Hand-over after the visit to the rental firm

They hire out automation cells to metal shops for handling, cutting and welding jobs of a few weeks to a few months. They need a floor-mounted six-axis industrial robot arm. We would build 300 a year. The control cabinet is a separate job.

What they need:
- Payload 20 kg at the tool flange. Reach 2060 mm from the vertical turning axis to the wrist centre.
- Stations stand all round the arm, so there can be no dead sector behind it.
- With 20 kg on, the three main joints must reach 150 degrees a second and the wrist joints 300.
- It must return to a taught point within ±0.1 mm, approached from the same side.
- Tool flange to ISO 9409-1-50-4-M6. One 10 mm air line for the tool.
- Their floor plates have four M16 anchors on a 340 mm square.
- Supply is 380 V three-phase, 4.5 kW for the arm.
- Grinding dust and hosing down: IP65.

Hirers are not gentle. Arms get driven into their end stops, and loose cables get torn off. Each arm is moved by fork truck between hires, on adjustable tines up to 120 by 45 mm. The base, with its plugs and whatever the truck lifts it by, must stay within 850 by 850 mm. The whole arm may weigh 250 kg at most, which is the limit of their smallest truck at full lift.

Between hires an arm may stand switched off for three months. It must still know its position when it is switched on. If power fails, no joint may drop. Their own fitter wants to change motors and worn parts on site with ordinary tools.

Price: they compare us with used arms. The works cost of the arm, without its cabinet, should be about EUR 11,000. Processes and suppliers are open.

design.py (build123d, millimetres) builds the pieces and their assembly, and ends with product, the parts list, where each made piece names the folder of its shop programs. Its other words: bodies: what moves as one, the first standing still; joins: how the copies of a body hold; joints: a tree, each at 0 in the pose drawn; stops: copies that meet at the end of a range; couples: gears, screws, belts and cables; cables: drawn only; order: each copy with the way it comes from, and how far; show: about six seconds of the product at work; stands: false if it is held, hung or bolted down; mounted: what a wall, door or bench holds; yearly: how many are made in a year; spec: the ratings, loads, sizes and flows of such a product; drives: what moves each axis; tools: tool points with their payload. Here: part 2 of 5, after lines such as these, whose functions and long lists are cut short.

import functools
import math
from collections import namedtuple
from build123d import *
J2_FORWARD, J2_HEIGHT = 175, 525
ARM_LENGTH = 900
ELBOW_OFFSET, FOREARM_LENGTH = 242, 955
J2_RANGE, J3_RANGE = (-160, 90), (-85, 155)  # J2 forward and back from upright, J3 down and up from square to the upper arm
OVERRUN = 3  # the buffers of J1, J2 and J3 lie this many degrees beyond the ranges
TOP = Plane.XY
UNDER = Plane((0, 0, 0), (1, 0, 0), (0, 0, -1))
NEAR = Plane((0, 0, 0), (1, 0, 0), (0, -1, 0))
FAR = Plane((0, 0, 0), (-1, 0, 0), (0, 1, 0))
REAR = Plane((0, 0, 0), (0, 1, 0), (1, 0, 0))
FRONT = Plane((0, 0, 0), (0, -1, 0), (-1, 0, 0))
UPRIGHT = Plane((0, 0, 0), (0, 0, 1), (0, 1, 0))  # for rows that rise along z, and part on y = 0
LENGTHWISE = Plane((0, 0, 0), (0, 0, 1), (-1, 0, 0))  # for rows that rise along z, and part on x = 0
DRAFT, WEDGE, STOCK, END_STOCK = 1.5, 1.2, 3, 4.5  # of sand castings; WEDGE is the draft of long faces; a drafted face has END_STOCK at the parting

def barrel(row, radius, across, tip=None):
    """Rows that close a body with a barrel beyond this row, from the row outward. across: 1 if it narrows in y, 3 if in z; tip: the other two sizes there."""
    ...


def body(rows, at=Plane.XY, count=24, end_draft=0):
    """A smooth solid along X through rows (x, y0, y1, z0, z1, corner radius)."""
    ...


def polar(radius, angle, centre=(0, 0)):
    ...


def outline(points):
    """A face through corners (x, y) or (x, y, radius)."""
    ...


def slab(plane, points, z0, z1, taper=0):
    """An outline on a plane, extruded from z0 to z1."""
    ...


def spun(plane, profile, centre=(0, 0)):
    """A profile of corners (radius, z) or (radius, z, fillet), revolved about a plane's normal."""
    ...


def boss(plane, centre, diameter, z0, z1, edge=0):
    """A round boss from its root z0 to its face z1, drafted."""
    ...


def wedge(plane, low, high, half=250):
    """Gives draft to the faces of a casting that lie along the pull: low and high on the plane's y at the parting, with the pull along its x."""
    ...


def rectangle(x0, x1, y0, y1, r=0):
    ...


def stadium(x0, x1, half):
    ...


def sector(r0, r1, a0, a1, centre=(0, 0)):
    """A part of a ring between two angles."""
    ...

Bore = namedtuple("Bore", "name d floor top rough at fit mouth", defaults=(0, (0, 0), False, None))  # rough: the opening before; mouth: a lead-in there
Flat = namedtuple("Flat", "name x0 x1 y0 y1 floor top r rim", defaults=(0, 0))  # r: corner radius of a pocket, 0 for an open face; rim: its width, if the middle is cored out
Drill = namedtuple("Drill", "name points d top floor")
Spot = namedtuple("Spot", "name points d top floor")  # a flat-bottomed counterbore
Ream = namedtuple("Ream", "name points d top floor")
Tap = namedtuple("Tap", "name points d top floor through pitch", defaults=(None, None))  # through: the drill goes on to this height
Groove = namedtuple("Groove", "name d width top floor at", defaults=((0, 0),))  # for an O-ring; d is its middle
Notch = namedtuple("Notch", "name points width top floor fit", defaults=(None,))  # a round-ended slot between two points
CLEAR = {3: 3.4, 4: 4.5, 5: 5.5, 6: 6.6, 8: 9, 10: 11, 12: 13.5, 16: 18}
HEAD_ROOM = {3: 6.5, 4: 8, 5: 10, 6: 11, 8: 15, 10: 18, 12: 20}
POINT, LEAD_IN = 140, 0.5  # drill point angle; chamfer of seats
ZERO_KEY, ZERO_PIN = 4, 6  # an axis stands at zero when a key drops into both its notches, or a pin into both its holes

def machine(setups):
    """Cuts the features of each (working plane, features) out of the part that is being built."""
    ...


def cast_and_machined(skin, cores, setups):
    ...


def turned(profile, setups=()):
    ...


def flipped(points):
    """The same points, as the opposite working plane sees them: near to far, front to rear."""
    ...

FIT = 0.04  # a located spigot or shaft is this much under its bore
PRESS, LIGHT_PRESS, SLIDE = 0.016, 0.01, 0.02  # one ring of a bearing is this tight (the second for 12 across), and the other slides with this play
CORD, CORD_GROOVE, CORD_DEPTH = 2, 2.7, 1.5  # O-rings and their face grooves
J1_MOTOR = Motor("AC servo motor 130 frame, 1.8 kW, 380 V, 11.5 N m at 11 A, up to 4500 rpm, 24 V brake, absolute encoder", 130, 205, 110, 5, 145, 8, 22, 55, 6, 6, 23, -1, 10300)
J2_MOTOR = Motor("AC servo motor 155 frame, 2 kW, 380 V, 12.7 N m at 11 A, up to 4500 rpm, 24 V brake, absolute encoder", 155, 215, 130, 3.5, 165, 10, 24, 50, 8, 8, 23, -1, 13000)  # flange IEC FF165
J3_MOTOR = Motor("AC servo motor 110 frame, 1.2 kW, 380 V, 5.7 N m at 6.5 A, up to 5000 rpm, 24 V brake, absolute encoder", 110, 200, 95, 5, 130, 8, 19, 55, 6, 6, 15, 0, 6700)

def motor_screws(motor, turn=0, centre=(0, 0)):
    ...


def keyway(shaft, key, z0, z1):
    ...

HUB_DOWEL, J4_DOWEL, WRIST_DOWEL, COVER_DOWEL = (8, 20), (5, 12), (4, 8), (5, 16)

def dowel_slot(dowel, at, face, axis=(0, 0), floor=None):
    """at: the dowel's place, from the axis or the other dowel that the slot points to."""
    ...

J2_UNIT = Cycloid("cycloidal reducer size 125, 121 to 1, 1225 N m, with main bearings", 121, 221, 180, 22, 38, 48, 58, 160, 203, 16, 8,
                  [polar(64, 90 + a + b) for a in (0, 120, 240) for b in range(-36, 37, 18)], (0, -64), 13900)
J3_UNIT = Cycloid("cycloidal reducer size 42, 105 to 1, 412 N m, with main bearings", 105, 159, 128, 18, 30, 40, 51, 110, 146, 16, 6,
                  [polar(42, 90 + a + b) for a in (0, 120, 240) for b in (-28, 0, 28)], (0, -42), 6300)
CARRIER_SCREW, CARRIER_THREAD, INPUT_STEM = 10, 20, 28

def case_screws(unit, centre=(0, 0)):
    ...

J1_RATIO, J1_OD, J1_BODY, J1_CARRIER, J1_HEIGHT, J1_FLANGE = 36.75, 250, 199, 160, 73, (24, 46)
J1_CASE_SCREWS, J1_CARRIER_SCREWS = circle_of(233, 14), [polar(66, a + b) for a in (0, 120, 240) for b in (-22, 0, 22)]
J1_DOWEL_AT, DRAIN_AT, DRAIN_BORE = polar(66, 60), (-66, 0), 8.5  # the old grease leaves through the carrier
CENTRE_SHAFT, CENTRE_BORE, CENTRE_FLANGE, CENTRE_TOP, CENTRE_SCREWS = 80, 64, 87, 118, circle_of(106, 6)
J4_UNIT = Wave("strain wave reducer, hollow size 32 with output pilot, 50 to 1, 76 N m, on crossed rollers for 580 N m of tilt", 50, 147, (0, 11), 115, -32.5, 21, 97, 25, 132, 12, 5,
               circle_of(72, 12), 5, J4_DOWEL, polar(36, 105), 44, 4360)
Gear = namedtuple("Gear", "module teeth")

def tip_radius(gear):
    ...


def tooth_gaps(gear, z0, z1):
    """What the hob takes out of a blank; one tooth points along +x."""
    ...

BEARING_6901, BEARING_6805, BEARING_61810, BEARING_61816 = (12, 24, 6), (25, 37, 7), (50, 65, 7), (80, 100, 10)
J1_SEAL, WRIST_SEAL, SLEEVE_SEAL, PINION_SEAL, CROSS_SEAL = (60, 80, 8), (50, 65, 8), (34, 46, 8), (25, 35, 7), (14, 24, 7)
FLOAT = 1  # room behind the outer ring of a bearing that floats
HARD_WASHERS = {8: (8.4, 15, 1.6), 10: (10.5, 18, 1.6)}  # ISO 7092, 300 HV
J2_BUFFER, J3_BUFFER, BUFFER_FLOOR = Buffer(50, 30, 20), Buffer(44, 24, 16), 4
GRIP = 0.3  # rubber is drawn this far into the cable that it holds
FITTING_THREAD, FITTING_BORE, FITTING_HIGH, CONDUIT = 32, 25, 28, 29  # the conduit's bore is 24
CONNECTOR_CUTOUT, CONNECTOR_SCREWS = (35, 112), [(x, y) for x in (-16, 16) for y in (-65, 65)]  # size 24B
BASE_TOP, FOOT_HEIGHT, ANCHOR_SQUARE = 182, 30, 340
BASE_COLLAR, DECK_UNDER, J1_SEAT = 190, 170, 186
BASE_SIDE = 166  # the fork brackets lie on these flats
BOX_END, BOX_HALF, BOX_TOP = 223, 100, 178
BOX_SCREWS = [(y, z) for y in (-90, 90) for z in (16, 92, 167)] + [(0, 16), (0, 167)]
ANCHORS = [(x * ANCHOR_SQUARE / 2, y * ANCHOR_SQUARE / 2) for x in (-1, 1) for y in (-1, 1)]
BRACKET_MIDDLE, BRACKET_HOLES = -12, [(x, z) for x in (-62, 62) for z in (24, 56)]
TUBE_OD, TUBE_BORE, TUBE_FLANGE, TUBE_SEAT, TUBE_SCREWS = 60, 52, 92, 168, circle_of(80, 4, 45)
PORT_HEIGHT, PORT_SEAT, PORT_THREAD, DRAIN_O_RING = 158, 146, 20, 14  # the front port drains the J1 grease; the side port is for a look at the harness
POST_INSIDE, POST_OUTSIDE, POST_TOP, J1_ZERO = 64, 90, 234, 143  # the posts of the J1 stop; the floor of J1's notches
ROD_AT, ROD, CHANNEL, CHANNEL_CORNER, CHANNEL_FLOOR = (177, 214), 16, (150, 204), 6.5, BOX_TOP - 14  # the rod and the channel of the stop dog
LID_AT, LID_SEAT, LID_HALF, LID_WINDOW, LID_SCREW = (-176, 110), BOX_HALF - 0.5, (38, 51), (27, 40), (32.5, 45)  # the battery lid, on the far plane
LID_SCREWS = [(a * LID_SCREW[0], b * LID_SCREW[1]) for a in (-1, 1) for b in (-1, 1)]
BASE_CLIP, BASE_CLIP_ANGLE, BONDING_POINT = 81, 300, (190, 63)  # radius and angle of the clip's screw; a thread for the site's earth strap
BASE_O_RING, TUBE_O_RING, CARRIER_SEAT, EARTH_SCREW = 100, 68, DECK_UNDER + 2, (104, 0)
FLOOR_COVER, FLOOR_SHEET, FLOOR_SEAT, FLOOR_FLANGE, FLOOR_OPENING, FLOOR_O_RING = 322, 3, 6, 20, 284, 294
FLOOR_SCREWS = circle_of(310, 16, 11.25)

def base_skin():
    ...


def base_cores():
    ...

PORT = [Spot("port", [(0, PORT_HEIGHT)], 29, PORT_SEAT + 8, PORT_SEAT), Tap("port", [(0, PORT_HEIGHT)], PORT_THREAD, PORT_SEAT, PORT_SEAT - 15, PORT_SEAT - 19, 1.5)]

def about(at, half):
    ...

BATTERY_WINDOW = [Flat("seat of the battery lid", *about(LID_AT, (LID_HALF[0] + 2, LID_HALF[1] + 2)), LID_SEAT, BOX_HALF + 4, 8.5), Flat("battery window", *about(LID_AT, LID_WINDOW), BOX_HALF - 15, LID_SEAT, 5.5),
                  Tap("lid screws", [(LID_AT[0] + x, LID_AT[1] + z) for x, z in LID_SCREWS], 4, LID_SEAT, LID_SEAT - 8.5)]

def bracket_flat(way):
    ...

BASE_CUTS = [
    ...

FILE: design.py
    (TOP, [Bore("collar", 282, BASE_COLLAR, BASE_COLLAR + STOCK, 52), Bore("seat of the J1 carrier", J1_CARRIER, J1_SEAT, BASE_COLLAR, 52, fit=True, mouth=BASE_COLLAR),
           Groove("O-ring groove", BASE_O_RING, CORD_GROOVE, J1_SEAT, J1_SEAT - CORD_DEPTH), Bore("pilot of the cable tube", TUBE_OD, TUBE_SEAT - 1, J1_SEAT, 52, fit=True),
           dowel_slot(HUB_DOWEL, J1_DOWEL_AT, J1_SEAT), Drill("grease drain", [DRAIN_AT], DRAIN_BORE, J1_SEAT, PORT_HEIGHT - 5), Groove("O-ring groove", DRAIN_O_RING, CORD_GROOVE, J1_SEAT, J1_SEAT - CORD_DEPTH, DRAIN_AT),
           Spot("anchor seats", ANCHORS, 36, FOOT_HEIGHT + 1, FOOT_HEIGHT - 1),
           Flat("way of the stop dog", CHANNEL[0] - 1.5, CHANNEL[1] + 1.5, -POST_INSIDE, POST_INSIDE, BOX_TOP - 2, POST_TOP, 10.5, 10),
           Flat("channel of the stop dog", *CHANNEL, 1.5 - POST_INSIDE, POST_INSIDE - 1.5, CHANNEL_FLOOR, BOX_TOP, CHANNEL_CORNER)]),
    (REAR, [Flat("box face", -BOX_HALF - 9, BOX_HALF + 9, -5, BOX_TOP + 5, BOX_END, BOX_END + 5, 10.5, 38), Tap("plate screws", BOX_SCREWS, 5, BOX_END, BOX_END - 12)]),
    (NEAR, [*bracket_flat(1), *PORT, Spot("bonding point", [BONDING_POINT], 16, BOX_HALF + 4, BOX_HALF + 1), Tap("bonding point", [BONDING_POINT], 6, BOX_HALF + 1, BOX_HALF - 8)]),
    (FAR, [*bracket_flat(-1), *BATTERY_WINDOW, Spot("face of the rod's hole", flipped([ROD_AT]), ROD + 4, POST_OUTSIDE + 7, POST_OUTSIDE),
           Ream("holes of the stop rod", flipped([ROD_AT]), ROD, POST_OUTSIDE, 10 - POST_OUTSIDE), Drill("drain of the channel", flipped([(ROD_AT[0], CHANNEL_FLOOR + 3)]), 8, BOX_HALF + 1, POST_INSIDE - 4),
           Notch("J1 zero", [(0, BASE_TOP - 10), (0, BASE_TOP + 3)], ZERO_KEY, 148, J1_ZERO)]),
    (FRONT, [*PORT, Drill("grease drain", [(0, PORT_HEIGHT)], DRAIN_BORE, PORT_SEAT - 19, -DRAIN_AT[0])]),
]


def make_base():
    return cast_and_machined(base_skin(), base_cores(), BASE_CUTS)


# The rib of the turntable pushes a dog along until it meets a pad, so that J1 stops just past half a turn each way. The dog's long foot, in the channel, takes the couple between rib and pad.
# The rod only carries the pads and keeps the dog from being lifted out, and bears none of the blow
RIB_HALF, RIB_REACH = 12, 161
DOG_WIDE, DOG_LONG, DOG_FOOT, DOG_PLAY, STOP_PAD = 24, 48, 20, 0.1, (ROD - 2 * GRIP, 40, 20)
DOG_TRAVEL, DOG_LOW = POST_INSIDE - STOP_PAD[2] - DOG_WIDE / 2, CHANNEL_FLOOR + 0.04
DOG_OUTLINE = rectangle(CHANNEL[0] + DOG_PLAY, CHANNEL[1] - DOG_PLAY, -DOG_LONG / 2, DOG_LONG / 2, CHANNEL_CORNER)
DOG_CUTS = [(TOP, [Flat("flank", CHANNEL[0] - 14, CHANNEL[1] + 14, *sorted((way * DOG_WIDE / 2, way * (DOG_LONG / 2 + 12))), DOG_FOOT, POST_TOP - CHANNEL_FLOOR, 10.5) for way in (-1, 1)]),
            (NEAR, [Drill("way of the rod", [(ROD_AT[0], ROD_AT[1] - CHANNEL_FLOOR)], ROD + 1, DOG_WIDE / 2, -DOG_WIDE / 2 - 1)])]
ROD_ENDS, ROD_RUN, ROD_HEAD = (12 - POST_OUTSIDE, POST_OUTSIDE - 1), ROD / 2 - 0.04, ROD / 2 + 0.02  # its head is pressed into the far post
ROD_PROFILE = [(0, ROD_ENDS[0]), (ROD_RUN - 1, ROD_ENDS[0]), (ROD_RUN, ROD_ENDS[0] + 1), (ROD_RUN, POST_INSIDE + 1), (ROD_HEAD, POST_INSIDE + 2), (ROD_HEAD, ROD_ENDS[1] - 0.5), (ROD_HEAD - 0.5, ROD_ENDS[1]), (0, ROD_ENDS[1])]
ROD_THREAD = Tap("thread for a puller", [(0, 0)], 8, ROD_ENDS[1], ROD_ENDS[1] - 12)


def make_stop_dog():
    return cut_from_sheet(outline(DOG_OUTLINE), POST_TOP - CHANNEL_FLOOR, DOG_CUTS)


def make_stop_rod():
    return turned(ROD_PROFILE, [(TOP, [ROD_THREAD])])


FORK_SHEET, FORK_BEND, FORK_HALF, FORK_REACH, FORK_LOW, FORK_HIGH = 10, 12, 112.5, 372, 2, 128
FORK_WINDOW, FORK_CORNER = (198, 346, 27, 103, 10), 26  # from and to in y, in z, radius; its inner edge keeps off the bend
FORK_NOTCH = [(86, FORK_HIGH + 5), (86, FORK_HIGH), (72, FORK_HIGH, 8), (28, 36, 10), (-5, 36), (-5, FORK_HIGH + 5)]
FORK_SEAM = 1  # each fork pocket is a pair of angles, as a U this deep would meet the brake's ram
# A block above each window carries a set screw, which clamps a tine of 26 to 45 thick onto the window's lower edge. The block's face on the bracket is x = 0
CLAMP, CLAMP_LONG, TINE_MIDDLE, TINE_SCREW = FORK_HIGH - FORK_WINDOW[3], 60, sum(FORK_WINDOW[:2]) / 2, (12, 60)
CLAMP_HOLES = [(y, CLAMP / 2) for y in (-20, 20)]
CLAMP_CUTS = [(TOP, [Tap("tine screw", [(-CLAMP / 2, 0)], TINE_SCREW[0], CLAMP, -2, -4)]), (REAR, [Tap("block screws", CLAMP_HOLES, 8, 0, -CLAMP - 2, -CLAMP - 4)])]


def make_right_fork_bracket():
    inner = BASE_SIDE + FORK_SHEET
    with BuildPart() as bracket:
        with BuildSketch(Plane.XY.offset(FORK_LOW)):
            add(outline([(FORK_SEAM, -BASE_SIDE), (FORK_HALF, -BASE_SIDE, FORK_BEND + FORK_SHEET), (FORK_HALF, -FORK_REACH), (FORK_HALF - FORK_SHEET, -FORK_REACH),
                         (FORK_HALF - FORK_SHEET, -inner, FORK_BEND), (FORK_SEAM, -inner)]))
        extrude(amount=FORK_HIGH - FORK_LOW)
        fillet(bracket.edges().filter_by(Axis.X).group_by(Axis.Y)[0], FORK_CORNER)
        add(slab(FRONT, rectangle(*FORK_WINDOW), -FORK_HALF - 1, 0), mode=Mode.SUBTRACT)
        add(slab(NEAR, FORK_NOTCH, BASE_SIDE - 1, inner + 1), mode=Mode.SUBTRACT)
        machine([(NEAR, [Spot("screw holes", BRACKET_HOLES[2:], CLEAR[12], inner, BASE_SIDE - 1)]),
                 (REAR, [Spot("holes of the clamp block", [(y - TINE_MIDDLE, z + FORK_WINDOW[3]) for y, z in CLAMP_HOLES], CLEAR[8], FORK_HALF, FORK_HALF - FORK_SHEET - 1)])])
    return bracket.part


def make_left_fork_bracket():
    with BuildPart() as bracket:
        add(mirror(make_right_fork_bracket(), about=Plane.YZ, mode=Mode.PRIVATE))
    return bracket.part


def make_clamp_block():
    return cut_from_sheet(outline(rectangle(-CLAMP, 0, -CLAMP_LONG / 2, CLAMP_LONG / 2, 2)), CLAMP, CLAMP_CUTS)


GASKET, GASKET_SET = 1, 0.8  # rubber sheet, and what the screws squeeze it to
BOX_PLATE = 10  # thick enough for blind threads, which let no water by
PLATE_OUTLINE = rectangle(-BOX_HALF, BOX_HALF, 4, BOX_TOP - 1, 6)
CONNECTORS = [(-48, 100), (48, 100)]
PLATE_CONNECTOR_SCREWS = [(x + dx, y + dy) for x, y in CONNECTORS for dx, dy in CONNECTOR_SCREWS]
AIR_THREAD, AIR_PITCH, AIR_STUD, AIR_INLET = 20, 1, 26, (0, 42)
PLATE_CUTS = [(TOP, [Drill("plate screws", BOX_SCREWS, CLEAR[5], BOX_PLATE, -1), Tap("connector screws", PLATE_CONNECTOR_SCREWS, 4, BOX_PLATE, BOX_PLATE - 5.5), Tap("air inlet", [AIR_INLET], AIR_THREAD, BOX_PLATE, -3, -6, AIR_PITCH)])]
BOARD_SIZE, BOARD_THICK, BOARD_HOLES, STANDOFF = (50, 76), 1.6, [(x, y) for x in (-20, 20) for y in (-33, 33)], 10
CELL_HOLDERS, HOLDER_PEGS = [(-11, 20), (11, 20)], (10.4, 27.4)  # their plus pins, and the two fixing holes from there
LID_CUTS = [(UNDER, [Drill("lid screws", LID_SCREWS, CLEAR[4], 0, -BOX_PLATE - 1), Tap("board posts", BOARD_HOLES, 3, 0, -5.5)])]


def holed(face, points, diameter):
    with BuildSketch(mode=Mode.PRIVATE) as sheet:
        add(face)
        with Locations(*points):
            Circle(diameter / 2, mode=Mode.SUBTRACT)
    return sheet.face()


def connector_plate_blank():
    with BuildSketch(mode=Mode.PRIVATE) as blank:
        add(outline(PLATE_OUTLINE))
        with Locations(*CONNECTORS):
            RectangleRounded(*CONNECTOR_CUTOUT, 3, mode=Mode.SUBTRACT)
    return blank.face()


def cut_from_sheet(blank, thickness, setups=()):
    with BuildPart() as piece:
        extrude(blank, amount=thickness, dir=(0, 0, 1))
        machine(setups)
    return piece.part


def make_connector_plate():
    return cut_from_sheet(connector_plate_blank(), BOX_PLATE, PLATE_CUTS)


def plate_gasket_blank():
    return holed((outline(PLATE_OUTLINE) - outline(rectangle(-82, 82, 23, 160, 6))).face(), BOX_SCREWS, CLEAR[5])


def make_plate_gasket():
    return cut_from_sheet(plate_gasket_blank(), GASKET)


def battery_lid_blank():
    return outline(rectangle(*about((0, 0), LID_HALF), 7))


def make_battery_lid():
    return cut_from_sheet(battery_lid_blank(), BOX_PLATE, LID_CUTS)


def lid_gasket_blank():
    return holed((battery_lid_blank() - outline(rectangle(*about((0, 0), LID_WINDOW), 5.5))).face(), LID_SCREWS, CLEAR[4])


def make_lid_gasket():
    return cut_from_sheet(lid_gasket_blank(), GASKET)


def floor_cover_blank():
    return holed(Face(Wire.make_circle(FLOOR_COVER / 2)), FLOOR_SCREWS, CLEAR[4])


def make_floor_cover():
    return cut_from_sheet(floor_cover_blank(), FLOOR_SHEET)


def make_battery_board():
    pegs = [(x, y - along) for x, y in CELL_HOLDERS for along in HOLDER_PEGS]
    return cut_from_sheet(holed(outline(rectangle(-BOARD_SIZE[0] / 2, BOARD_SIZE[0] / 2, -BOARD_SIZE[1] / 2, BOARD_SIZE[1] / 2)), BOARD_HOLES + pegs, 3.2), BOARD_THICK)


TUBE_FOOT, TUBE_TOP = TUBE_SEAT - 6, 315
TUBE_PROFILE = [(TUBE_BORE / 2 + 4, TUBE_FOOT), (TUBE_FLANGE / 2, TUBE_FOOT), (TUBE_FLANGE / 2, TUBE_SEAT), ((TUBE_OD - FIT) / 2, TUBE_SEAT), ((TUBE_OD - FIT) / 2, TUBE_TOP - 4),
                (TUBE_OD / 2 - 1.5, TUBE_TOP), (TUBE_BORE / 2 + 1, TUBE_TOP), (TUBE_BORE / 2, TUBE_TOP - 1), (TUBE_BORE / 2, TUBE_FOOT + 6), (TUBE_BORE / 2 + 1.2, TUBE_FOOT + 2)]
TUBE_CUTS = [(UNDER, [Drill("flange screws", TUBE_SCREWS, CLEAR[5], -TUBE_FOOT, -TUBE_SEAT - 1)])]


def make_cable_tube():
    return turned(TUBE_PROFILE, TUBE_CUTS)


# ================================================================ turntable
RING_LOW, RING_HIGH, RING_RADIUS, DRUM_RADIUS, DECK = 194, 262, 148, 146, 337
J1_CASE_SEAT, J1_O_RING = J1_SEAT + J1_FLANGE[1], 209
CENTRE_GEAR, J1_PINION, J1_MOTOR_ANGLE, J1_MOTOR_SEAT = Gear(2, 81), Gear(2, 24), 68, 331
J1_MOTOR_AT = polar(CENTRE_GEAR.module * (CENTRE_GEAR.teeth + J1_PINION.teeth) / 2, J1_MOTOR_ANGLE)
CENTRE_BEARING_TOP = J1_SEAT + CENTRE_TOP
J1_SEAL_TOP, GROMMET_BORE = CENTRE_BEARING_TOP + 2 + J1_SEAL[2], TUBE_OD + 4
SHOULDER, SHOULDER_RADIUS = (-J2_FORWARD, J2_HEIGHT), 125
J2_SEAT, J2_MOTOR_SEAT, J2_O_RING = 22, 55, 187  # to the near and to the far side
TOWER_ROWS = [(300, -136, -60, -34, 66, 26), (322, -186, -54, -32, 68, 22), (352, -234, -52, -31, 68, 18), (405, -275, -51, -30, 66, 14), (465, -296, -50, -30, 63, 10), (J2_HEIGHT, -300, -50, -30, 62, 8)]
POCKET_REAR, POCKET_FILLET = -76, 24  # the pocket in the tower's far side; the wall behind it is thick, as the window of the J2 cables leaves only a post of it
WING_TOP = 353
WING = [(296, [(-172, 0, 95), (-77, -138, 110), (16, -141), (20, 0), (-60, 100), (-100, 100, 12)]),
        (322, [(-222, 0, 85), (-92, -148, 130), (7, -149), (11, 0), (-60, 104), (-134, 104, 24)]),
        (WING_TOP + 1, [(-278, 0, 70), (-105, -150, 150), (-4, -151), (0, 0), (-60, 106), (-165, 106, 36)])]
WING_ROOM = [(300, [(-150, 0, 90), (-70, -122, 110), (-14, -128), (-14, 0), (-58, 86), (-84, 86, 12)]), (341, [(-228, 0, 70), (-94, -138, 140), (-14, -139), (-14, 0), (-66, 95), (-140, 95, 30)])]
ARCH = [(-90, 612), (20, 590, 110), (88, 452, 300), (122, 400, 60), (144, 380, 20), (142, 325), (104, 325), (98, 400, 70), (42, 482, 70), (-90, 466)]
J2_ZERO = (0, 123)  # the pin holes, from J2
# A stop is a lug on the upper arm with a buffer on each flank. Their faces point to the axis, so many degrees before and behind the arm's middle; tip and root count to the near side
Stop = namedtuple("Stop", "buffer radius front rear tip root")
J2_STOP, J3_STOP = Stop(J2_BUFFER, 141, 14, 24, 45, 78), Stop(J3_BUFFER, 124, 24, 14, 69, 97)
STOP_LEDGE = (J2_STOP.front - J2_RANGE[0] + OVERRUN - 270, 90 - J2_RANGE[1] - OVERRUN - J2_STOP.rear)  # the ends of the ledge that the J2 buffers meet, as angles on the near plane
LEDGE_RADIUS, LEDGE_HIGH = 167, J2_STOP.root - 4
BAND, BAND_CENTRE, BAND_HIGH = 298, (SHOULDER[0] + 30, J2_HEIGHT - 17), J2_STOP.tip - 3  # the ledge runs out round the front of the hub as a band; it is low, for the arm's lug to pass
GLAND_ANGLE, GLAND_FLAT, GLAND_AT, GLAND_SCREWS = -35, 128, (186, 314), [(26, 268), (26, 312)]
GLAND_PLANE = Plane((0, 0, 0), (*polar(1, GLAND_ANGLE + 90), 0), (*polar(1, GLAND_ANGLE), 0))
WING_FACE = Plane(Pos(0, 0, WING_TOP) * Rot(-WEDGE, 0, 0))
CLIP_SEATS = [(FAR, (-112, 366), 90), (WING_FACE, (-108, 97), 0)]  # on the arch and on the wing: plane, screw, turn
WING_BOSS, WING_BOSS_HIGH = 20, 5  # under the clip's screw, so that its hole stays out of the grease room
GREASE_THREAD, J1_GREASE, J2_GREASE, J1_GREASE_SEAT = 10, [(40, -95), (112, 28)], [(J2_FORWARD, J2_HEIGHT + 90)], DECK - 5


@functools.cache
def turntable_skin():
    with BuildPart() as table:
        add(spun(TOP, [(0, RING_LOW - 6), (RING_RADIUS, RING_LOW - 6), (RING_RADIUS, RING_HIGH), (DRUM_RADIUS, RING_HIGH + 1), (DRUM_RADIUS, DECK + 2), (0, DECK + 2)]))
        add(slab(TOP, [(130, 40), (126, 188, 84), (-52, 188, 84), (-56, 40)], 240, DECK + 2) & slab(REAR, [(30, 240), (100, 250), (195, 305), (195, 345), (30, 345)], -100, 200))  # seat of the J1 motor
        add(wedge(REAR, RING_LOW - 5, DECK + 1), mode=Mode.INTERSECT)
        add(slab(GLAND_PLANE, rectangle(-90, 90, 240, 360), 170, GLAND_FLAT, 8), mode=Mode.SUBTRACT)
        add(Solid.make_loft([(TOP.offset(z) * outline(plan)).outer_wire() for z, plan in WING]) & wedge(REAR, 0, WING_TOP))
        add(body(TOWER_ROWS + barrel(TOWER_ROWS[-1], SHOULDER_RADIUS, 1), UPRIGHT, end_draft=DRAFT))
        add(slab(NEAR, ARCH, 0, 22, DRAFT))
        add(extrude(NEAR * sector(SHOULDER_RADIUS - 12, LEDGE_RADIUS, *STOP_LEDGE, SHOULDER), amount=LEDGE_HIGH, dir=NEAR.z_dir, taper=1, mode=Mode.PRIVATE))
        band = boss(NEAR, BAND_CENTRE, BAND, 0, BAND_HIGH) & slab(NEAR, rectangle(-310, -165, 340, J2_HEIGHT + 20), 0, BAND_HIGH + 1, DRAFT)
        add(band & slab(TOP, [(-310, 0), (-310, -26), (-262, -BAND_HIGH - 1), (-140, -BAND_HIGH - 1), (-140, 0)], 330, 560))
        add(slab(NEAR, [(-80, 470), (-36, 448, 4), (-20, 480, 20), (-56, 560), (-80, 560)], 0, BAND_HIGH, DRAFT))  # ties the rear end of the ledge to the shoulder
        add(slab(NEAR, [(-138, 340), (-66, 340), (-66, 420, 4), (-138, 395, 4)], 0, LEDGE_HIGH + 1, DRAFT))  # buttress of the ledge
        add(slab(NEAR, rectangle(-180, -130, 340, 368), 0, LEDGE_HIGH - 8, DRAFT))  # the ledge's foot on the wing
        add(slab(NEAR, [(-20, WING_TOP - 2), (-4, WING_TOP - 2), (34, 258), (14, 258)], 110, 153, DRAFT))  # rib behind the wing
        add(slab(NEAR, [(-225, 630), (-158, 630), (-165, 657, 4), (-198, 657, 10)], 0, 40, DRAFT))  # lug of the J2 zero hole
        for low, high, reach in ((RING_LOW + 1, 318, RIB_REACH), (262, 276, RIB_REACH + 4)):  # the rib that meets the J1 stop, and its lug
            add(slab(REAR, [(-RIB_HALF, low + 0.3), (0, low), (RIB_HALF, low + 0.3), (RIB_HALF, high - 0.3), (0, high), (-RIB_HALF, high - 0.3)], -reach, -140))
    return table.part


@functools.cache
def turntable_cores():
    with BuildPart() as gears:
        add(spun(TOP, [(0, 160), (J1_OD / 2 + 1 - STOCK, 160), (J1_OD / 2 + 1 - STOCK, J1_CASE_SEAT - STOCK), (J1_BODY / 2 - STOCK, J1_CASE_SEAT - STOCK), (J1_BODY / 2 - STOCK, 262), (135, 262, 6),
                       (135, 322, 6), (60, 322, 6), (59, CENTRE_BEARING_TOP - 13), (28, CENTRE_BEARING_TOP - 13), (28, J1_MOTOR_SEAT), (38, J1_MOTOR_SEAT), (38, 375), (0, 375)]))
        add(Solid.make_loft([(TOP.offset(z) * outline(plan)).outer_wire() for z, plan in WING_ROOM], ruled=True) - boss(TOP, (0, 0), 121, 360, 280))
        roof = WING_ROOM[-1][0]
        add(boss(TOP, CLIP_SEATS[1][1], WING_BOSS, roof + 1, roof - WING_BOSS_HIGH, 2), mode=Mode.SUBTRACT)
        add(boss(TOP, J1_MOTOR_AT, 166, 330, 310, 6), mode=Mode.SUBTRACT)
        add(slab(GLAND_PLANE, rectangle(-90, 90, 261, 330), GLAND_FLAT - 23, 150), mode=Mode.SUBTRACT)
        add(spun(TOP, [(0, 280), (26, 280), (26, J1_MOTOR_SEAT + 2.5), (83, J1_MOTOR_SEAT + 2.5), (83, 372), (0, 372)], J1_MOTOR_AT))
    with BuildPart() as shoulder:
        add(spun(NEAR, [(0, 95), (J2_UNIT.body / 2 - STOCK, 95), (J2_UNIT.body / 2 - STOCK, -5), (114, -5, 6), (114, -32, 6), (J2_MOTOR.pilot / 2 - STOCK, -32),
                        (J2_MOTOR.pilot / 2 - STOCK, -J2_MOTOR_SEAT - STOCK), (101, -J2_MOTOR_SEAT - STOCK), (101, -95), (0, -95)], SHOULDER))
    with BuildPart() as pocket:
        add(slab(NEAR, [(-218, 355, 14), (POCKET_REAR, 355, POCKET_FILLET), (POCKET_REAR, 460), (-278, 440)], 21, -135))
        add(extrude(NEAR.offset(20) * sector(SHOULDER_RADIUS - 2, LEDGE_RADIUS - 14, STOP_LEDGE[0] + 11, STOP_LEDGE[1] - 20, SHOULDER), amount=LEDGE_HIGH - 34, dir=NEAR.z_dir, mode=Mode.PRIVATE))  # hollow of the ledge
        add(slab(REAR, rectangle(4, 44, 362, 408, 12), POCKET_REAR - POCKET_FILLET - 2, -44))  # way of the J2 motor's cables
        add(spun(NEAR, rectangle(0, SHOULDER_RADIUS, -140, 30), SHOULDER), mode=Mode.SUBTRACT)
    return [gears.part, shoulder.part, pocket.part]


def motor_flange(motor, seat, points, centre):
    return [Groove("O-ring groove", motor.pilot + 8, CORD_GROOVE, seat, seat - CORD_DEPTH, centre), Tap("motor screws", points, motor.screw, seat, seat - 15.5)]


def grease_port(points, seat, top, floor, deep=10):
    return [Spot("grease port", points, 18, top, seat)] * (top > seat) + [Tap("grease port", points, GREASE_THREAD, seat, seat - deep, floor, 1)]

TURNTABLE_CUTS = [
    (UNDER, [Bore("rim", 2 * RING_RADIUS + 4, -RING_LOW, 5 - RING_LOW, 240), Bore("room of the case flange", J1_OD + 2, -J1_CASE_SEAT, -RING_LOW, 190),
             Bore("pilot of the J1 case", J1_BODY, -263, -J1_CASE_SEAT, 190, fit=True, mouth=-J1_CASE_SEAT), Groove("O-ring groove", J1_O_RING, CORD_GROOVE, -J1_CASE_SEAT, -J1_CASE_SEAT - CORD_DEPTH),
             Tap("case screws", J1_CASE_SCREWS, 10, -J1_CASE_SEAT, -J1_CASE_SEAT - 21), Bore("bearing boss", 122, 10 - CENTRE_BEARING_TOP, 13 - CENTRE_BEARING_TOP, 56),
             Bore("bearing seat", BEARING_61816[1] + SLIDE, -CENTRE_BEARING_TOP - FLOAT, 10 - CENTRE_BEARING_TOP, 56, fit=True, mouth=10 - CENTRE_BEARING_TOP), Bore("relief", 92, -CENTRE_BEARING_TOP - 2, -CENTRE_BEARING_TOP - FLOAT, 56),
             Bore("seal seat", J1_SEAL[1], -J1_SEAL_TOP, -CENTRE_BEARING_TOP - 2, 56, fit=True, mouth=-CENTRE_BEARING_TOP - 2), Bore("seat of the grommet", GROMMET_BORE, -J1_MOTOR_SEAT - 3, -J1_SEAL_TOP, 56)]),
    (TOP, [Bore("wall of the motor seat", 172, J1_MOTOR_SEAT + 2, WING_TOP, 166, J1_MOTOR_AT), Bore("motor seat", 172, J1_MOTOR_SEAT, J1_MOTOR_SEAT + 2.5, 50, J1_MOTOR_AT),
           Bore("motor pilot", J1_MOTOR.pilot, J1_MOTOR_SEAT - J1_MOTOR.pilot_high - 0.5, J1_MOTOR_SEAT, 50, J1_MOTOR_AT, True, J1_MOTOR_SEAT),
           *motor_flange(J1_MOTOR, J1_MOTOR_SEAT, motor_screws(J1_MOTOR, J1_MOTOR_ANGLE, J1_MOTOR_AT), J1_MOTOR_AT),
           Bore("way of the pinion", 60, 307, J1_MOTOR_SEAT - 5, 50, J1_MOTOR_AT), *grease_port(J1_GREASE, J1_GREASE_SEAT, DECK + 1, 316, 13)]),
    (NEAR, [Bore("seat of the J2 case", J2_UNIT.od + 3, J2_SEAT, 42, 174, SHOULDER), Bore("pilot of the J2 case", J2_UNIT.body, -6, J2_SEAT, 174, SHOULDER, True, J2_SEAT),
            Groove("O-ring groove", J2_O_RING, CORD_GROOVE, J2_SEAT, J2_SEAT - CORD_DEPTH, SHOULDER), Tap("case screws", case_screws(J2_UNIT, SHOULDER), J2_UNIT.screw, J2_SEAT, J2_SEAT - 19),
            Bore("motor pilot, in line", J2_MOTOR.pilot, -J2_MOTOR_SEAT - STOCK - 1, -31, J2_MOTOR.pilot - 2 * STOCK, SHOULDER, True),
            Ream("J2 zero", [(SHOULDER[0] + J2_ZERO[0], J2_HEIGHT + J2_ZERO[1])], ZERO_PIN, 40, 25)]),
    (FAR, [Bore("motor seat", 208, J2_MOTOR_SEAT, 67, J2_MOTOR.pilot, *flipped([SHOULDER])), Bore("motor pilot", J2_MOTOR.pilot, J2_MOTOR_SEAT - 2, J2_MOTOR_SEAT, J2_MOTOR.pilot, *flipped([SHOULDER]), mouth=J2_MOTOR_SEAT),
           *motor_flange(J2_MOTOR, J2_MOTOR_SEAT, flipped(motor_screws(J2_MOTOR, 0, SHOULDER)), *flipped([SHOULDER])), *grease_port(J2_GREASE, J2_MOTOR_SEAT, J2_MOTOR_SEAT, 28),
           Notch("J1 zero", [(0, RING_LOW - 3), (0, RING_LOW + 10)], ZERO_KEY, RING_RADIUS, J1_ZERO)]),
    (GLAND_PLANE, [Tap("bracket screws", GLAND_SCREWS, 8, GLAND_FLAT, GLAND_FLAT - 15)]), *((plane, [Tap("clip screw", [at], 5, 0, -7.5)]) for plane, at, _ in CLIP_SEATS),
]


def make_turntable():
    return cast_and_machined(turntable_skin(), turntable_cores(), TURNTABLE_CUTS)


GLAND_PLATE, GLAND_FOOT, GLAND_DEEP = 20, 12, 50
GLAND_OUTLINE = [(GLAND_FLAT, 247), (243, 237, 52), (243, 371, 57), (GLAND_FLAT, 371, 34)]
GLAND_FRAME = Rot(0, 0, GLAND_ANGLE) * NEAR.offset(12).location
GLAND_BRACKET_CUTS = [
    (UNDER, [Flat("back of the plate", GLAND_FLAT + GLAND_FOOT, 262, -390, -220, GLAND_PLATE, GLAND_DEEP, 10.5)]),
    (TOP, [Bore("seat of the fitting", 76, -2, 0, 0, GLAND_AT), Tap("conduit fitting", [GLAND_AT], FITTING_THREAD, -2, -GLAND_PLATE - 3, -GLAND_PLATE - 6, 1.5)]),
    (FRONT, [Drill("foot screws", [(-z, -y - 12) for y, z in GLAND_SCREWS], CLEAR[8], -GLAND_FLAT, -GLAND_FLAT - GLAND_FOOT - 1)]),
]


def make_gland_bracket():
    with BuildPart() as bracket:
        extrude(outline(GLAND_OUTLINE), amount=-GLAND_DEEP)
        machine(GLAND_BRACKET_CUTS)
    return bracket.part


def gear_blank(gear, bore, z0, z1):
    return [(bore / 2 + LEAD_IN, z0), (tip_radius(gear), z0), (tip_radius(gear), z1), (bore / 2 + LEAD_IN, z1), (bore / 2, z1 - LEAD_IN), (bore / 2, z0 + LEAD_IN)]


def hobbed(profile, gear, z0, z1, setups=(), less=()):
    with BuildPart() as wheel:
        add(turned(profile, setups))
        add([*tooth_gaps(gear, z0 - 1, z1 + 1), *less], mode=Mode.SUBTRACT)
    return wheel.part


CENTRE_GEAR_WIDE, CENTRE_GEAR_BORE, CENTRE_GEAR_SEAT = 18, CENTRE_SHAFT + 6, 11
CENTRE_GEAR_PROFILE = gear_blank(CENTRE_GEAR, CENTRE_GEAR_BORE, 0, CENTRE_GEAR_WIDE)
CENTRE_GEAR_CUTS = [(TOP, [Spot("screw heads", CENTRE_SCREWS, HEAD_ROOM[6], CENTRE_GEAR_WIDE, CENTRE_GEAR_SEAT), Spot("screws", CENTRE_SCREWS, CLEAR[6], CENTRE_GEAR_SEAT, -0.5)])]


def make_centre_gear():
    return hobbed(CENTRE_GEAR_PROFILE, CENTRE_GEAR, 0, CENTRE_GEAR_WIDE, CENTRE_GEAR_CUTS)


PINION_HUB, PINION_TEETH, PINION_WASHER = J1_MOTOR.pilot_high + 1, (39, 59), (CLEAR[6], 32, 5)  # from the motor's flange
WASHER_SEAT, WASHER_ROOM = J1_MOTOR.shaft_long + 1, PINION_WASHER[1] + 2  # the washer lies in a recess of the pinion, just clear of the shaft's end
J1_PINION_PROFILE = [(11.5, PINION_HUB), (19, PINION_HUB), (19, PINION_TEETH[0] - 2), (21, PINION_TEETH[0]), (tip_radius(J1_PINION), PINION_TEETH[0]), (tip_radius(J1_PINION), PINION_TEETH[1]),
                     (WASHER_ROOM / 2, PINION_TEETH[1]), (WASHER_ROOM / 2, WASHER_SEAT + LEAD_IN), (WASHER_ROOM / 2 - LEAD_IN, WASHER_SEAT), (11.5, WASHER_SEAT),
                     (J1_MOTOR.shaft / 2, WASHER_SEAT - LEAD_IN), (J1_MOTOR.shaft / 2, PINION_HUB + LEAD_IN)]


def make_j1_pinion():
    return hobbed(J1_PINION_PROFILE, J1_PINION, *PINION_TEETH, less=[keyway(J1_MOTOR.shaft, J1_MOTOR.key, 0, 60)])


def disc_blank(bore, outside):
    return holed(Face(Wire.make_circle(outside / 2)), [(0, 0)], bore)


def make_pinion_washer():
    return cut_from_sheet(disc_blank(*PINION_WASHER[:2]), PINION_WASHER[2])


# ================================================================ upper arm (in the frame ARM)
# along the arm, outer face, inner face, half width, corner radius, wall. The wall thickens toward the hubs, where the windows open the section
ARM_SECTIONS = [(0, -167, -108, 113, 7, 13), (55, -174, -108, 104, 7, 14), (110, -183, -109, 89, 8, 14), (175, -193, -114, 73, 9, 13), (232, -203, -121, 61, 9, 11), (305, -214, -129, 51, 10, 9),
                (380, -222, -135, 46, 10, 8), (460, -227, -138, 44, 10, 8), (545, -230, -136, 44, 10, 8), (625, -231, -130, 46, 10, 9), (710, -231, -122, 52, 10, 12), (790, -225, -117, 65, 9, 13),
                (850, -213, -115, 77, 8, 12), (ARM_LENGTH, -199, -114, 83, 7, 10)]
ARM_TIPS = ((-155, -108), (-168, -114))
ARM_PADS = [(178, 212, 31), (680, 708, 28), (668, 676, 26)]  # from, to, half width
LOWER_WINDOW = [(-99, 22, 90), (-86, -96, 84), (86, -96, 84), (99, 22, 90), (0, 188, 36)]
UPPER_WINDOW = [(0, 700, 24), (69, 860, 120), (69, 970, 66), (-69, 970, 66), (-69, 860, 120)]
J3_SEAT, J3_MOTOR_SEAT = 46, 62  # to the near and to the far side
J2_FACE, J3_FACE = J2_SEAT + J2_UNIT.face, J3_SEAT + J3_UNIT.face
HUB_PILOT, HUB_WALL, HUB_WEB, J3_ZERO, ZERO_DEEP = 4, 18, 12, (-20, -111), 18
# A haunch runs from each hub out into the arm's inner face, and carries the stop; the lower one is narrow in front, where it dips past the turntable's wing. Along the arm, face, front, rear
J2_HAUNCH = [(60, J2_STOP.root, 68, 68), (110, J2_STOP.root, 58, 66), (168, J2_STOP.root + 1, 34, 59), (205, 92, 33, 52), (250, 113, 32, 43), (300, 134, 31, 34)]
J3_HAUNCH = [(650, 134, 34, 34), (700, 112, 42, 42), (748, J3_STOP.root, 50, 50), (800, J3_STOP.root, 54, 54), (860, J3_STOP.root, 56, 56)]
Hub = namedtuple("Hub", "unit at way face radius room o_ring stop haunch zero guide_at guide_seat")  # way: where the arm lies, from this hub
HUBS = [Hub(J2_UNIT, 0, 1, J2_FACE, 104, 86, 100, J2_STOP, J2_HAUNCH, J2_ZERO, 45, 166),
        Hub(J3_UNIT, ARM_LENGTH, -1, J3_FACE, 77, 60, 56, J3_STOP, J3_HAUNCH, (J3_ZERO[0], ARM_LENGTH + J3_ZERO[1]), 893, 203)]
GUIDE_SCREW, GUIDE_HALF, GUIDE_HIGH, GUIDE_WIDE, GUIDE_SEAT = 60, 72, 48, 42, 18


def arm_rows(inside=False):
    walls = [inside * row[5] for row in ARM_SECTIONS]
    rows = [(s, y0 + wall, y1 - wall, wall - h, h - wall, r - inside) for (s, y0, y1, h, r, _), wall in zip(ARM_SECTIONS, walls)]
    low, high = [(y0 + wall, y1 - wall) for (y0, y1), wall in zip(ARM_TIPS, (walls[0], walls[-1]))]
    return barrel(rows[0], rows[0][3], 3, low)[::-1] + rows + barrel(rows[-1], rows[-1][4], 3, high)


def stop_flanks(hub):
    """The seats of the front and the rear buffer, with x pointing away from the joint."""
    stop, flanks = hub.stop, []
    for side, angle in ((-1, stop.front), (1, stop.rear)):
        c, s = polar(1, angle)
        out, normal = Vector(side * s, 0, hub.way * c), Vector(side * c, 0, -hub.way * s)
        flanks.append(Plane(Vector(0, -stop.tip - 1 - stop.buffer.wide / 2, hub.at) + out * stop.radius - normal * stop.buffer.thick, out, normal))
    return flanks


def stop_lug(hub):
    """Its inner and its outer face have a ridge on the parting, for draft."""
    sides = []
    for end in (-1, 1):
        front, rear = [flank.origin + flank.x_dir * end * hub.stop.buffer.long / 2 for flank in stop_flanks(hub)]
        out = end * hub.way
        sides += [(front.X, front.Z), (0, out * (max(out * front.Z, out * rear.Z) + 0.7)), (rear.X, rear.Z)][::end]
    return slab(NEAR, sides, hub.stop.tip - 1, hub.stop.root + 10) & wedge(TOP, -200, -hub.stop.tip)


def outer_face(s):
    """How far the arm's outer face lies to the near side, at this place along it."""
    a, b = next((a, b) for a, b in zip(ARM_SECTIONS, ARM_SECTIONS[1:]) if b[0] >= s)
    return -a[1] - (b[1] - a[1]) * (s - a[0]) / (b[0] - a[0])


def guide_posts(hub):
    return [slab(NEAR, rectangle(way * (GUIDE_SCREW - 7.5), way * (GUIDE_SCREW + 16), hub.guide_at - 11, hub.guide_at + 11, 6), hub.face + 10, hub.guide_seat + STOCK) for way in (-1, 1)]


@functools.cache
def arm_skin():
    with BuildPart() as arm:
        add(body(arm_rows(), LENGTHWISE, 40, DRAFT))
        for hub in HUBS:
            face = hub.face - HUB_PILOT - END_STOCK
            drum = spun(NEAR, [(0, face - 1), (hub.radius - 3, face - 1), (hub.radius, 126), (0, 126)], (0, hub.at))
            add(drum & wedge(TOP, -200, -face))
            add(body([(s, -152, -out, -rear, front, 9) for s, out, front, rear in hub.haunch], LENGTHWISE, 14))
            add(stop_lug(hub))
        add(extrude(NEAR.offset(95) * sector(66, 100, 80, 177, (0, ARM_LENGTH)), amount=28, dir=NEAR.z_dir, mode=Mode.PRIVATE) & wedge(TOP, -121, -97.5))  # guard over the J3 seal
        for s0, s1, half in ARM_PADS:  # pads for accessories
            rows = [(s, -outer_face(s) - 3.5, -outer_face(s) + 6, -half - 5, half + 5, 1) for s in (s0 - 2, s1 + 2)]
            add(body(rows, LENGTHWISE, 2) & slab(NEAR, rectangle(-half, half, s0, s1, 3.9), 150, 260))
        add([post & slab(NEAR, rectangle(-90, 90, 0, 1000), 150, 260) for post in guide_posts(HUBS[1])])
    return arm.part


@functools.cache
def arm_cores():
    with BuildPart() as core:
        add(body(arm_rows(inside=True), LENGTHWISE, 40))
        for hub, window in zip(HUBS, (LOWER_WINDOW, UPPER_WINDOW)):
            add(slab(NEAR, window, 140, 255))
            add(spun(NEAR, [(0, hub.face + HUB_WALL + 2), (hub.room, hub.face + HUB_WALL + 2, 6), (hub.room + 2, 145), (0, 145)], (0, hub.at)))
            add(guide_posts(hub), mode=Mode.SUBTRACT)
        lobes = [(*polar(r, a + turn), corner) for a in (30, 150, 270) for r, turn, corner in ((96, -11, 0), (96, 11, 0), (52, 17, 9), (50, 60, 40), (52, 103, 9))]
        add(slab(NEAR, [p if p[2] else p[:2] for p in lobes], J2_FACE, J2_FACE + HUB_WALL + HUB_WEB), mode=Mode.SUBTRACT)  # web between the screws of J2
    return [core.part]


def hub_screws(hub):
    return [(x, hub.at + z) for x, z in hub.unit.carrier_screws]


def guide_screws(hub):
    return [(way * GUIDE_SCREW, hub.guide_at) for way in (-1, 1)]


ARM_CUTS = [
    (FAR, [cut for hub in HUBS for cut in (
        Bore("hub face", 2 * hub.radius, HUB_PILOT - hub.face, HUB_PILOT + END_STOCK - hub.face, 0, (0, hub.at)),
        Bore("pilot of the carrier", hub.unit.carrier, -hub.face, HUB_PILOT - hub.face, 0, (0, hub.at), True, HUB_PILOT - hub.face),
        Groove("O-ring groove", hub.o_ring, CORD_GROOVE, -hub.face, -hub.face - CORD_DEPTH, (0, hub.at)),
        Drill("carrier screws", hub_screws(hub), CLEAR[CARRIER_SCREW], -hub.face, -hub.face - HUB_WALL - 3),
        dowel_slot(HUB_DOWEL, hub.unit.dowel_at, -hub.face, (0, hub.at)), Ream("zero hole", flipped([hub.zero]), ZERO_PIN, -hub.stop.tip, -hub.stop.tip - ZERO_DEEP - 1))]),
    (NEAR, [cut for hub in HUBS for cut in (
        Spot("carrier screw seats", hub_screws(hub), HARD_WASHERS[CARRIER_SCREW][1] + 1, hub.face + HUB_WALL + 3, hub.face + HUB_WALL),
        *grease_port([(0, hub.at)], hub.face + HUB_WALL, hub.face + HUB_WALL + HUB_WEB, hub.face - 1),
        *(Flat("guide seat", x - 19, x + 19, z - GUIDE_WIDE / 2 - 3, z + GUIDE_WIDE / 2 + 3, hub.guide_seat, hub.guide_seat + 9, 6.5) for x, z in guide_screws(hub)),
        Tap("guide screws", guide_screws(hub), 6, hub.guide_seat, hub.guide_seat - 14), Drill("way of the zero pin", [hub.zero], CLEAR[ZERO_PIN], 134, hub.stop.tip + ZERO_DEEP))]),
    *((flank, [Tap("buffer screw", [(0, 0)], 6, 0, -13.5)]) for hub in HUBS for flank in stop_flanks(hub)),
]


def make_upper_arm():
    return cast_and_machined(arm_skin(), arm_cores(), ARM_CUTS)


GUIDE_OUTLINE = [(-GUIDE_HALF, 0), (GUIDE_HALF, 0), (GUIDE_HALF, GUIDE_HIGH, 26), (-GUIDE_HALF, GUIDE_HIGH, 26)]
GUIDE_HOLES = [(way * GUIDE_SCREW, GUIDE_WIDE / 2) for way in (-1, 1)]
GUIDE_CUTS = [(TOP, [Flat("way of the conduit", -48, 48, -22, GUIDE_HIGH - 8, -1, GUIDE_WIDE, 14)]),
              (FAR, [Spot("screw heads", GUIDE_HOLES, HEAD_ROOM[6], GUIDE_HIGH, GUIDE_SEAT), Drill("screws", GUIDE_HOLES, CLEAR[6], GUIDE_SEAT, -1)])]


def make_conduit_guide():
    return cut_from_sheet(outline(GUIDE_OUTLINE), GUIDE_WIDE, GUIDE_CUTS)


# ================================================================ elbow (in the frame ELBOW)
ELBOW_RADIUS, ELBOW_WALL, NECK_RADIUS = 103, 7, 85
LEG_ROWS = [(0, -ELBOW_RADIUS, ELBOW_RADIUS, -50, 60, 6), (60, -108, 104, -51, 61, 8), (110, -120, 98, -54, 63, 12), (148, -148, 72, -60, 66, 22), (178, -180, 40, -66, 68, 34), (212, -186, 26, -68, 70, 44), (245, -178, 20, -68, 70, 44)]
J4_SEAT, ELBOW_FRONT, ELBOW_REAR = 172, 193, 40
HEAD_ROWS = [(-ELBOW_FRONT - END_STOCK, ELBOW_OFFSET - NECK_RADIUS, ELBOW_OFFSET + NECK_RADIUS, -NECK_RADIUS, NECK_RADIUS, 82), (-150, 155, 328, -85, 85, 76), (-70, 146, 324, -82, 82, 48), (ELBOW_REAR + END_STOCK + 1, 138, 305, -79, 79, 38)]
J4_AXIS = (0, ELBOW_OFFSET)
J4_GEAR, J4_PINION, J4_MOTOR_ANGLE = Gear(1.5, 52), Gear(1.5, 30), -62
J4_MOTOR_AT = polar(J4_GEAR.module * (J4_GEAR.teeth + J4_PINION.teeth) / 2, J4_MOTOR_ANGLE, J4_AXIS)  # on the rear plane
ELBOW_GLAND, ELBOW_GLAND_SEAT, ELBOW_RIBS, ELBOW_BOSSES, ELBOW_BOSS_TOP = (-45, 250), 86, (213, 235, 257), [(-132, -44), (-52, -44)], 329
REAR_OPENING, REAR_SCREWS, REAR_DOWELS = (-46, 62, 156, 286, 30), [(-46, 163), (-55, 262), (68, 168), (70, 262), (18, 148), (-20, 294), (28, 294)], [(-55, 224), (70, 224)]
SHROUD_RADIUS, SHROUD_HUMP, SHROUD_LENGTH, SHROUD_WALL, SHROUD_FOOT, SHROUD_MIDDLE = 86, 22, 228, 4, 8, (0, 10)
SHROUD_SCREWS = [polar(80, a) for a in (-25, 25, 155, 205)]
J3_O_RING, J4_O_RING, J3_CABLE_HOLE, J3_GREASE = 135, 121, (0, 71), (0, 23)
GEAR_WALL, GEAR_FLOOR, TUBE_NOSE, J4_ZERO = (110, 118), (149, 156), 50, NECK_RADIUS - 2.5  # wall and floor shut the J4 gears off from the cable room; the wall counts forward
J3_LUGS, J3_LUG_HIGH = (270 + J3_RANGE[0] - OVERRUN - J3_STOP.front, J3_RANGE[1] + OVERRUN + J3_STOP.rear - 90), J3_STOP.root - 4  # the faces that the J3 buffers meet, as angles on the near plane; the lugs cover the whole buffer
J3_LUG_PADS = [(-125, -48, 10, 112), (-42, 42, 60, 178)]  # the wall is thick behind them
J4_GREASE = [(TOP, (-134, 14), 323), (FAR, (131, 182), 66)]  # fill and drain: plane, place, seat
J4_GREASE_BOSSES = (20, 28)  # inside them; the drain's seat lies deeper than the wall


def shroud_plan(z, inset=0):
    """The shroud's outline at a height: it narrows, and the hump over the cables runs out."""
    part = z / SHROUD_LENGTH
    r = SHROUD_RADIUS - inset - 4.5 * part
    return Pos(0, 0, z) * Rot(0, 0, 90) * stadium(-r, r + SHROUD_HUMP * (1 - 0.95 * part), r)


@functools.cache
def elbow_skin():
    with BuildPart() as elbow:
        add(body(barrel(LEG_ROWS[0], -ELBOW_RADIUS, 1)[::-1] + LEG_ROWS, UPRIGHT, end_draft=DRAFT))
        add(body(HEAD_ROWS, NEAR, 8, DRAFT))
        extrude(FAR.offset(50) * Pos(*SHROUD_MIDDLE) * shroud_plan(0, -1.4), amount=J3_MOTOR_SEAT + STOCK - 50, taper=DRAFT)
        add(boss(NEAR, ELBOW_GLAND, 78, 60, ELBOW_GLAND_SEAT + STOCK))
        for z in ELBOW_RIBS:
            add(slab(NEAR, rectangle(-160, -70, z - 10, z + 10, 6), 62, 90 - abs(z - ELBOW_OFFSET) / 8, 4))
        add(slab(NEAR, [(10, 168), (70, 146, 12), (104, 160, 14), (72, 236, 40), (10, 290)], 64, 77, DRAFT))  # guard of the J4 motor
        add(slab(NEAR, [(20, 108), (99, 96, 8), (105, 165), (20, 175)], 0, 66, DRAFT))  # low where the buffer passes
        add(slab(NEAR, [(18, 151), (56, 140), (101, 136), (103, 163), (18, 173)], 60, 70, DRAFT))
        add(slab(FAR, [(116, 106), (141, 118, 4), (143, 136, 4), (125, 146)], 0, 48, DRAFT))  # lug under the neck
        add(slab(NEAR, [(-44, -88), (-9, -92), (-11, -123, 4), (-44, -118, 4)], 0, 56, DRAFT))  # lug of the J3 zero hole
        lower, upper = J3_LUGS
        add(slab(NEAR, [(-161, 56, 5), (-152, 36, 5), (*polar(152, lower), 4), (*polar(100, lower), 4), (-74, 74, 4), (-100, 94, 8), (-134, 84, 20)], 0, J3_LUG_HIGH, 1))  # lower J3 stop
        add(slab(NEAR, [(-23, 100, 4), (*polar(100, upper), 4), (*polar(168, upper), 4), (-18, 160, 4)], 46, J3_LUG_HIGH, 1))  # upper J3 stop
        add(boss(NEAR, (-30, 116), 11, 45, 58, 2))
        for x, y in ELBOW_BOSSES:
            add(slab(NEAR, rectangle(x - 10, x + 10, 296, ELBOW_BOSS_TOP + 3, 3), 0, 10 - y, DRAFT))
    return elbow.part


@functools.cache
def elbow_cores():
    w = ELBOW_WALL
    leg = [(z, x0 + w * (2 if 100 < z < 200 else 1), x1 - w * (1.5 if z > 100 else 1), y0 + w, y1 - w, max(r - 4, 5)) for z, x0, x1, y0, y1, r in LEG_ROWS[:-1]]
    head = [(x, z0 + w, z1 - w, y0 + w, y1 - w, r - w) for x, (_, z0, z1, y0, y1, r) in zip((-152, -140, -70, ELBOW_REAR - 17), HEAD_ROWS)]
    with BuildPart() as main:
        add(body(barrel(leg[0], w - ELBOW_RADIUS, 1)[::-1] + leg, UPRIGHT) - [slab(NEAR, rectangle(*box), -99, 99) for box in ((-300, -152, 0, 300), (24, 120, 133, 300))])
        add(spun(NEAR, [(0, 60), (ELBOW_RADIUS + 5, 60), (ELBOW_RADIUS + 5, 43), (84, 40), (84, 24), (62, 12), (56.5, 7), (56.5, -41), (SHROUD_RADIUS, -41), (ELBOW_RADIUS + 5, -56), (ELBOW_RADIUS + 5, -70), (0, -70)]), mode=Mode.SUBTRACT)
        add(spun(UNDER, rectangle(0, 9.5, 58, ELBOW_RADIUS), J3_GREASE), mode=Mode.SUBTRACT)  # carries the grease port through the cable room
        add(body(head, NEAR, 8))
        for pad in J3_LUG_PADS:
            add(slab(NEAR, rectangle(*pad, 12), 30, 99), mode=Mode.SUBTRACT)
        back, front = GEAR_WALL
        add(slab(NEAR, [(-back, 340), (-front, 340), (-front, GEAR_FLOOR[1]), (-200, GEAR_FLOOR[1]), (-200, GEAR_FLOOR[0]), (-back, GEAR_FLOOR[0])], -99, 99), mode=Mode.SUBTRACT)
        for centre, hole, mouth, outside in ((J4_AXIS, 15, 21, 30), (*flipped([J4_MOTOR_AT]), TUBE_NOSE / 2 - STOCK, 28, 32)):  # round the sleeve and the bearing tube
            add(spun(FRONT, rectangle(0, outside, back - 4, front), centre), mode=Mode.SUBTRACT)
            add(spun(FRONT, [(0, back - 5), (mouth, back - 5), (mouth, back - 4), (hole, back), (hole, front + 1), (0, front + 1)], centre))
        for (plane, at, seat), diameter in zip(J4_GREASE, J4_GREASE_BOSSES):
            add(boss(plane, at, diameter, seat + 10, seat - 10), mode=Mode.SUBTRACT)
        add(spun(FRONT, [(0, 140), (J4_UNIT.body / 2 - STOCK, 140), (J4_UNIT.body / 2 - STOCK, J4_SEAT + STOCK), (J4_UNIT.od / 2 + 1 - STOCK, J4_SEAT + STOCK), (J4_UNIT.od / 2 + 1 - STOCK, 230), (0, 230)], J4_AXIS))
        add(slab(REAR, rectangle(*REAR_OPENING), 0, 70))
        add(slab(REAR, rectangle(-64.8, 90, 139.5, 330, 11), ELBOW_REAR + STOCK, 135))
    with BuildPart() as j3:
        add(spun(NEAR, [(0, 80), (J3_UNIT.body / 2 - STOCK, 80), (J3_UNIT.body / 2 - STOCK, 22), (49.5, 15), (49.5, -51), (J3_MOTOR.pilot / 2 - STOCK, -54),
                        (J3_MOTOR.pilot / 2 - STOCK, -95), (0, -95)]))
    return [main.part, j3.part]


ELBOW_CUTS = [
    (FAR, [Flat("motor face", -SHROUD_RADIUS - 3, SHROUD_RADIUS + 3, SHROUD_MIDDLE[1] - SHROUD_RADIUS - 3, SHROUD_MIDDLE[1] + SHROUD_RADIUS + SHROUD_HUMP + 3, J3_MOTOR_SEAT, J3_MOTOR_SEAT + STOCK, SHROUD_RADIUS + 2),
           Bore("motor pilot, rough", J3_MOTOR.pilot - 0.5, 50, J3_MOTOR_SEAT, J3_MOTOR.pilot - 2 * STOCK, mouth=J3_MOTOR_SEAT), *motor_flange(J3_MOTOR, J3_MOTOR_SEAT, motor_screws(J3_MOTOR), (0, 0)),
           Notch("J4 zero", [(ELBOW_FRONT - 9, ELBOW_OFFSET), (ELBOW_FRONT + 3, ELBOW_OFFSET)], ZERO_KEY, NECK_RADIUS + 1, J4_ZERO), *grease_port([J4_GREASE[1][1]], J4_GREASE[1][2], 80, 52, 13),
           Tap("shroud screws", [(x, y + SHROUD_MIDDLE[1]) for x, y in SHROUD_SCREWS], 4, J3_MOTOR_SEAT, J3_MOTOR_SEAT - 10), Spot("way of the motor's cables", [J3_CABLE_HOLE], 28, J3_MOTOR_SEAT, 38)]),
    (NEAR, [Bore("seat of the J3 case", J3_UNIT.od + 30, J3_SEAT, 56, 122), Bore("pilot of the J3 case", J3_UNIT.body, J3_SEAT - J3_UNIT.back - 2, J3_SEAT, 122, fit=True, mouth=J3_SEAT),
            Groove("O-ring groove", J3_O_RING, CORD_GROOVE, J3_SEAT, J3_SEAT - CORD_DEPTH), Tap("case screws", case_screws(J3_UNIT), J3_UNIT.screw, J3_SEAT, J3_SEAT - 14),
            Bore("motor pilot, in line", J3_MOTOR.pilot, -J3_MOTOR_SEAT - 1, -50, J3_MOTOR.pilot - 0.5, fit=True), Ream("J3 zero", [J3_ZERO], ZERO_PIN, 56, 41),
            Bore("seat of the fitting", 82, ELBOW_GLAND_SEAT, 91, 0, ELBOW_GLAND), Tap("conduit fitting", [ELBOW_GLAND], FITTING_THREAD, ELBOW_GLAND_SEAT, 68, 64, 1.5)]),
    (FRONT, [Bore("neck face", 2 * NECK_RADIUS + 8, ELBOW_FRONT, ELBOW_FRONT + END_STOCK, 140, J4_AXIS), Bore("seat of the J4 unit", J4_UNIT.od + 2, J4_SEAT, ELBOW_FRONT, 109, J4_AXIS),
             Bore("pilot of the J4 unit", J4_UNIT.body, 151, J4_SEAT, 109, J4_AXIS, True, J4_SEAT), Groove("O-ring groove", J4_O_RING, CORD_GROOVE, J4_SEAT, J4_SEAT - CORD_DEPTH, J4_AXIS),
             Tap("unit screws", case_screws(J4_UNIT, J4_AXIS), J4_UNIT.screw, J4_SEAT, J4_SEAT - 11), Bore("seal seat", SLEEVE_SEAL[1], *GEAR_WALL, 30, J4_AXIS, True, GEAR_WALL[1]),
             Bore("way of the sleeve", SLEEVE_SEAL[0] + 4, GEAR_WALL[0] - 5, GEAR_WALL[0], 30, J4_AXIS)]),
    (REAR, [Flat("cover face", -64, 100, 140, 325, ELBOW_REAR, ELBOW_REAR + END_STOCK + 1, 10.5), Tap("cover screws", REAR_SCREWS, 5, ELBOW_REAR, ELBOW_REAR - 12), Ream("cover dowels", REAR_DOWELS, COVER_DOWEL[0], ELBOW_REAR, ELBOW_REAR - 9),
            Spot("seat of the bearing tube, rough", [J4_MOTOR_AT], TUBE_NOSE - 0.5, 4 - GEAR_WALL[0], -GEAR_WALL[1] - 1),
            Bore("seat of the bearing tube", TUBE_NOSE, -GEAR_WALL[1] - 1, 4 - GEAR_WALL[0], TUBE_NOSE - 0.5, J4_MOTOR_AT, True)]),
    (TOP, [Spot("accessory seats", ELBOW_BOSSES, 22, ELBOW_BOSS_TOP + 2, ELBOW_BOSS_TOP), Tap("accessory threads", ELBOW_BOSSES, 8, ELBOW_BOSS_TOP, ELBOW_BOSS_TOP - 9),
           *grease_port([J4_GREASE[0][1]], J4_GREASE[0][2], ELBOW_BOSS_TOP, 309, 13)]),
    (UNDER, grease_port([J3_GREASE], ELBOW_RADIUS - 3, ELBOW_RADIUS + 1, 55)),
]


def make_elbow():
    return cast_and_machined(elbow_skin(), elbow_cores(), ELBOW_CUTS)


def shroud_flutes(inset):
    return [Rot(0, 0, math.degrees(math.atan2(y, x))) * outline(rectangle(75 - inset, 110, -5.5 - inset, 5.5 + inset, 4.5 + inset)) for x, y in SHROUD_SCREWS]
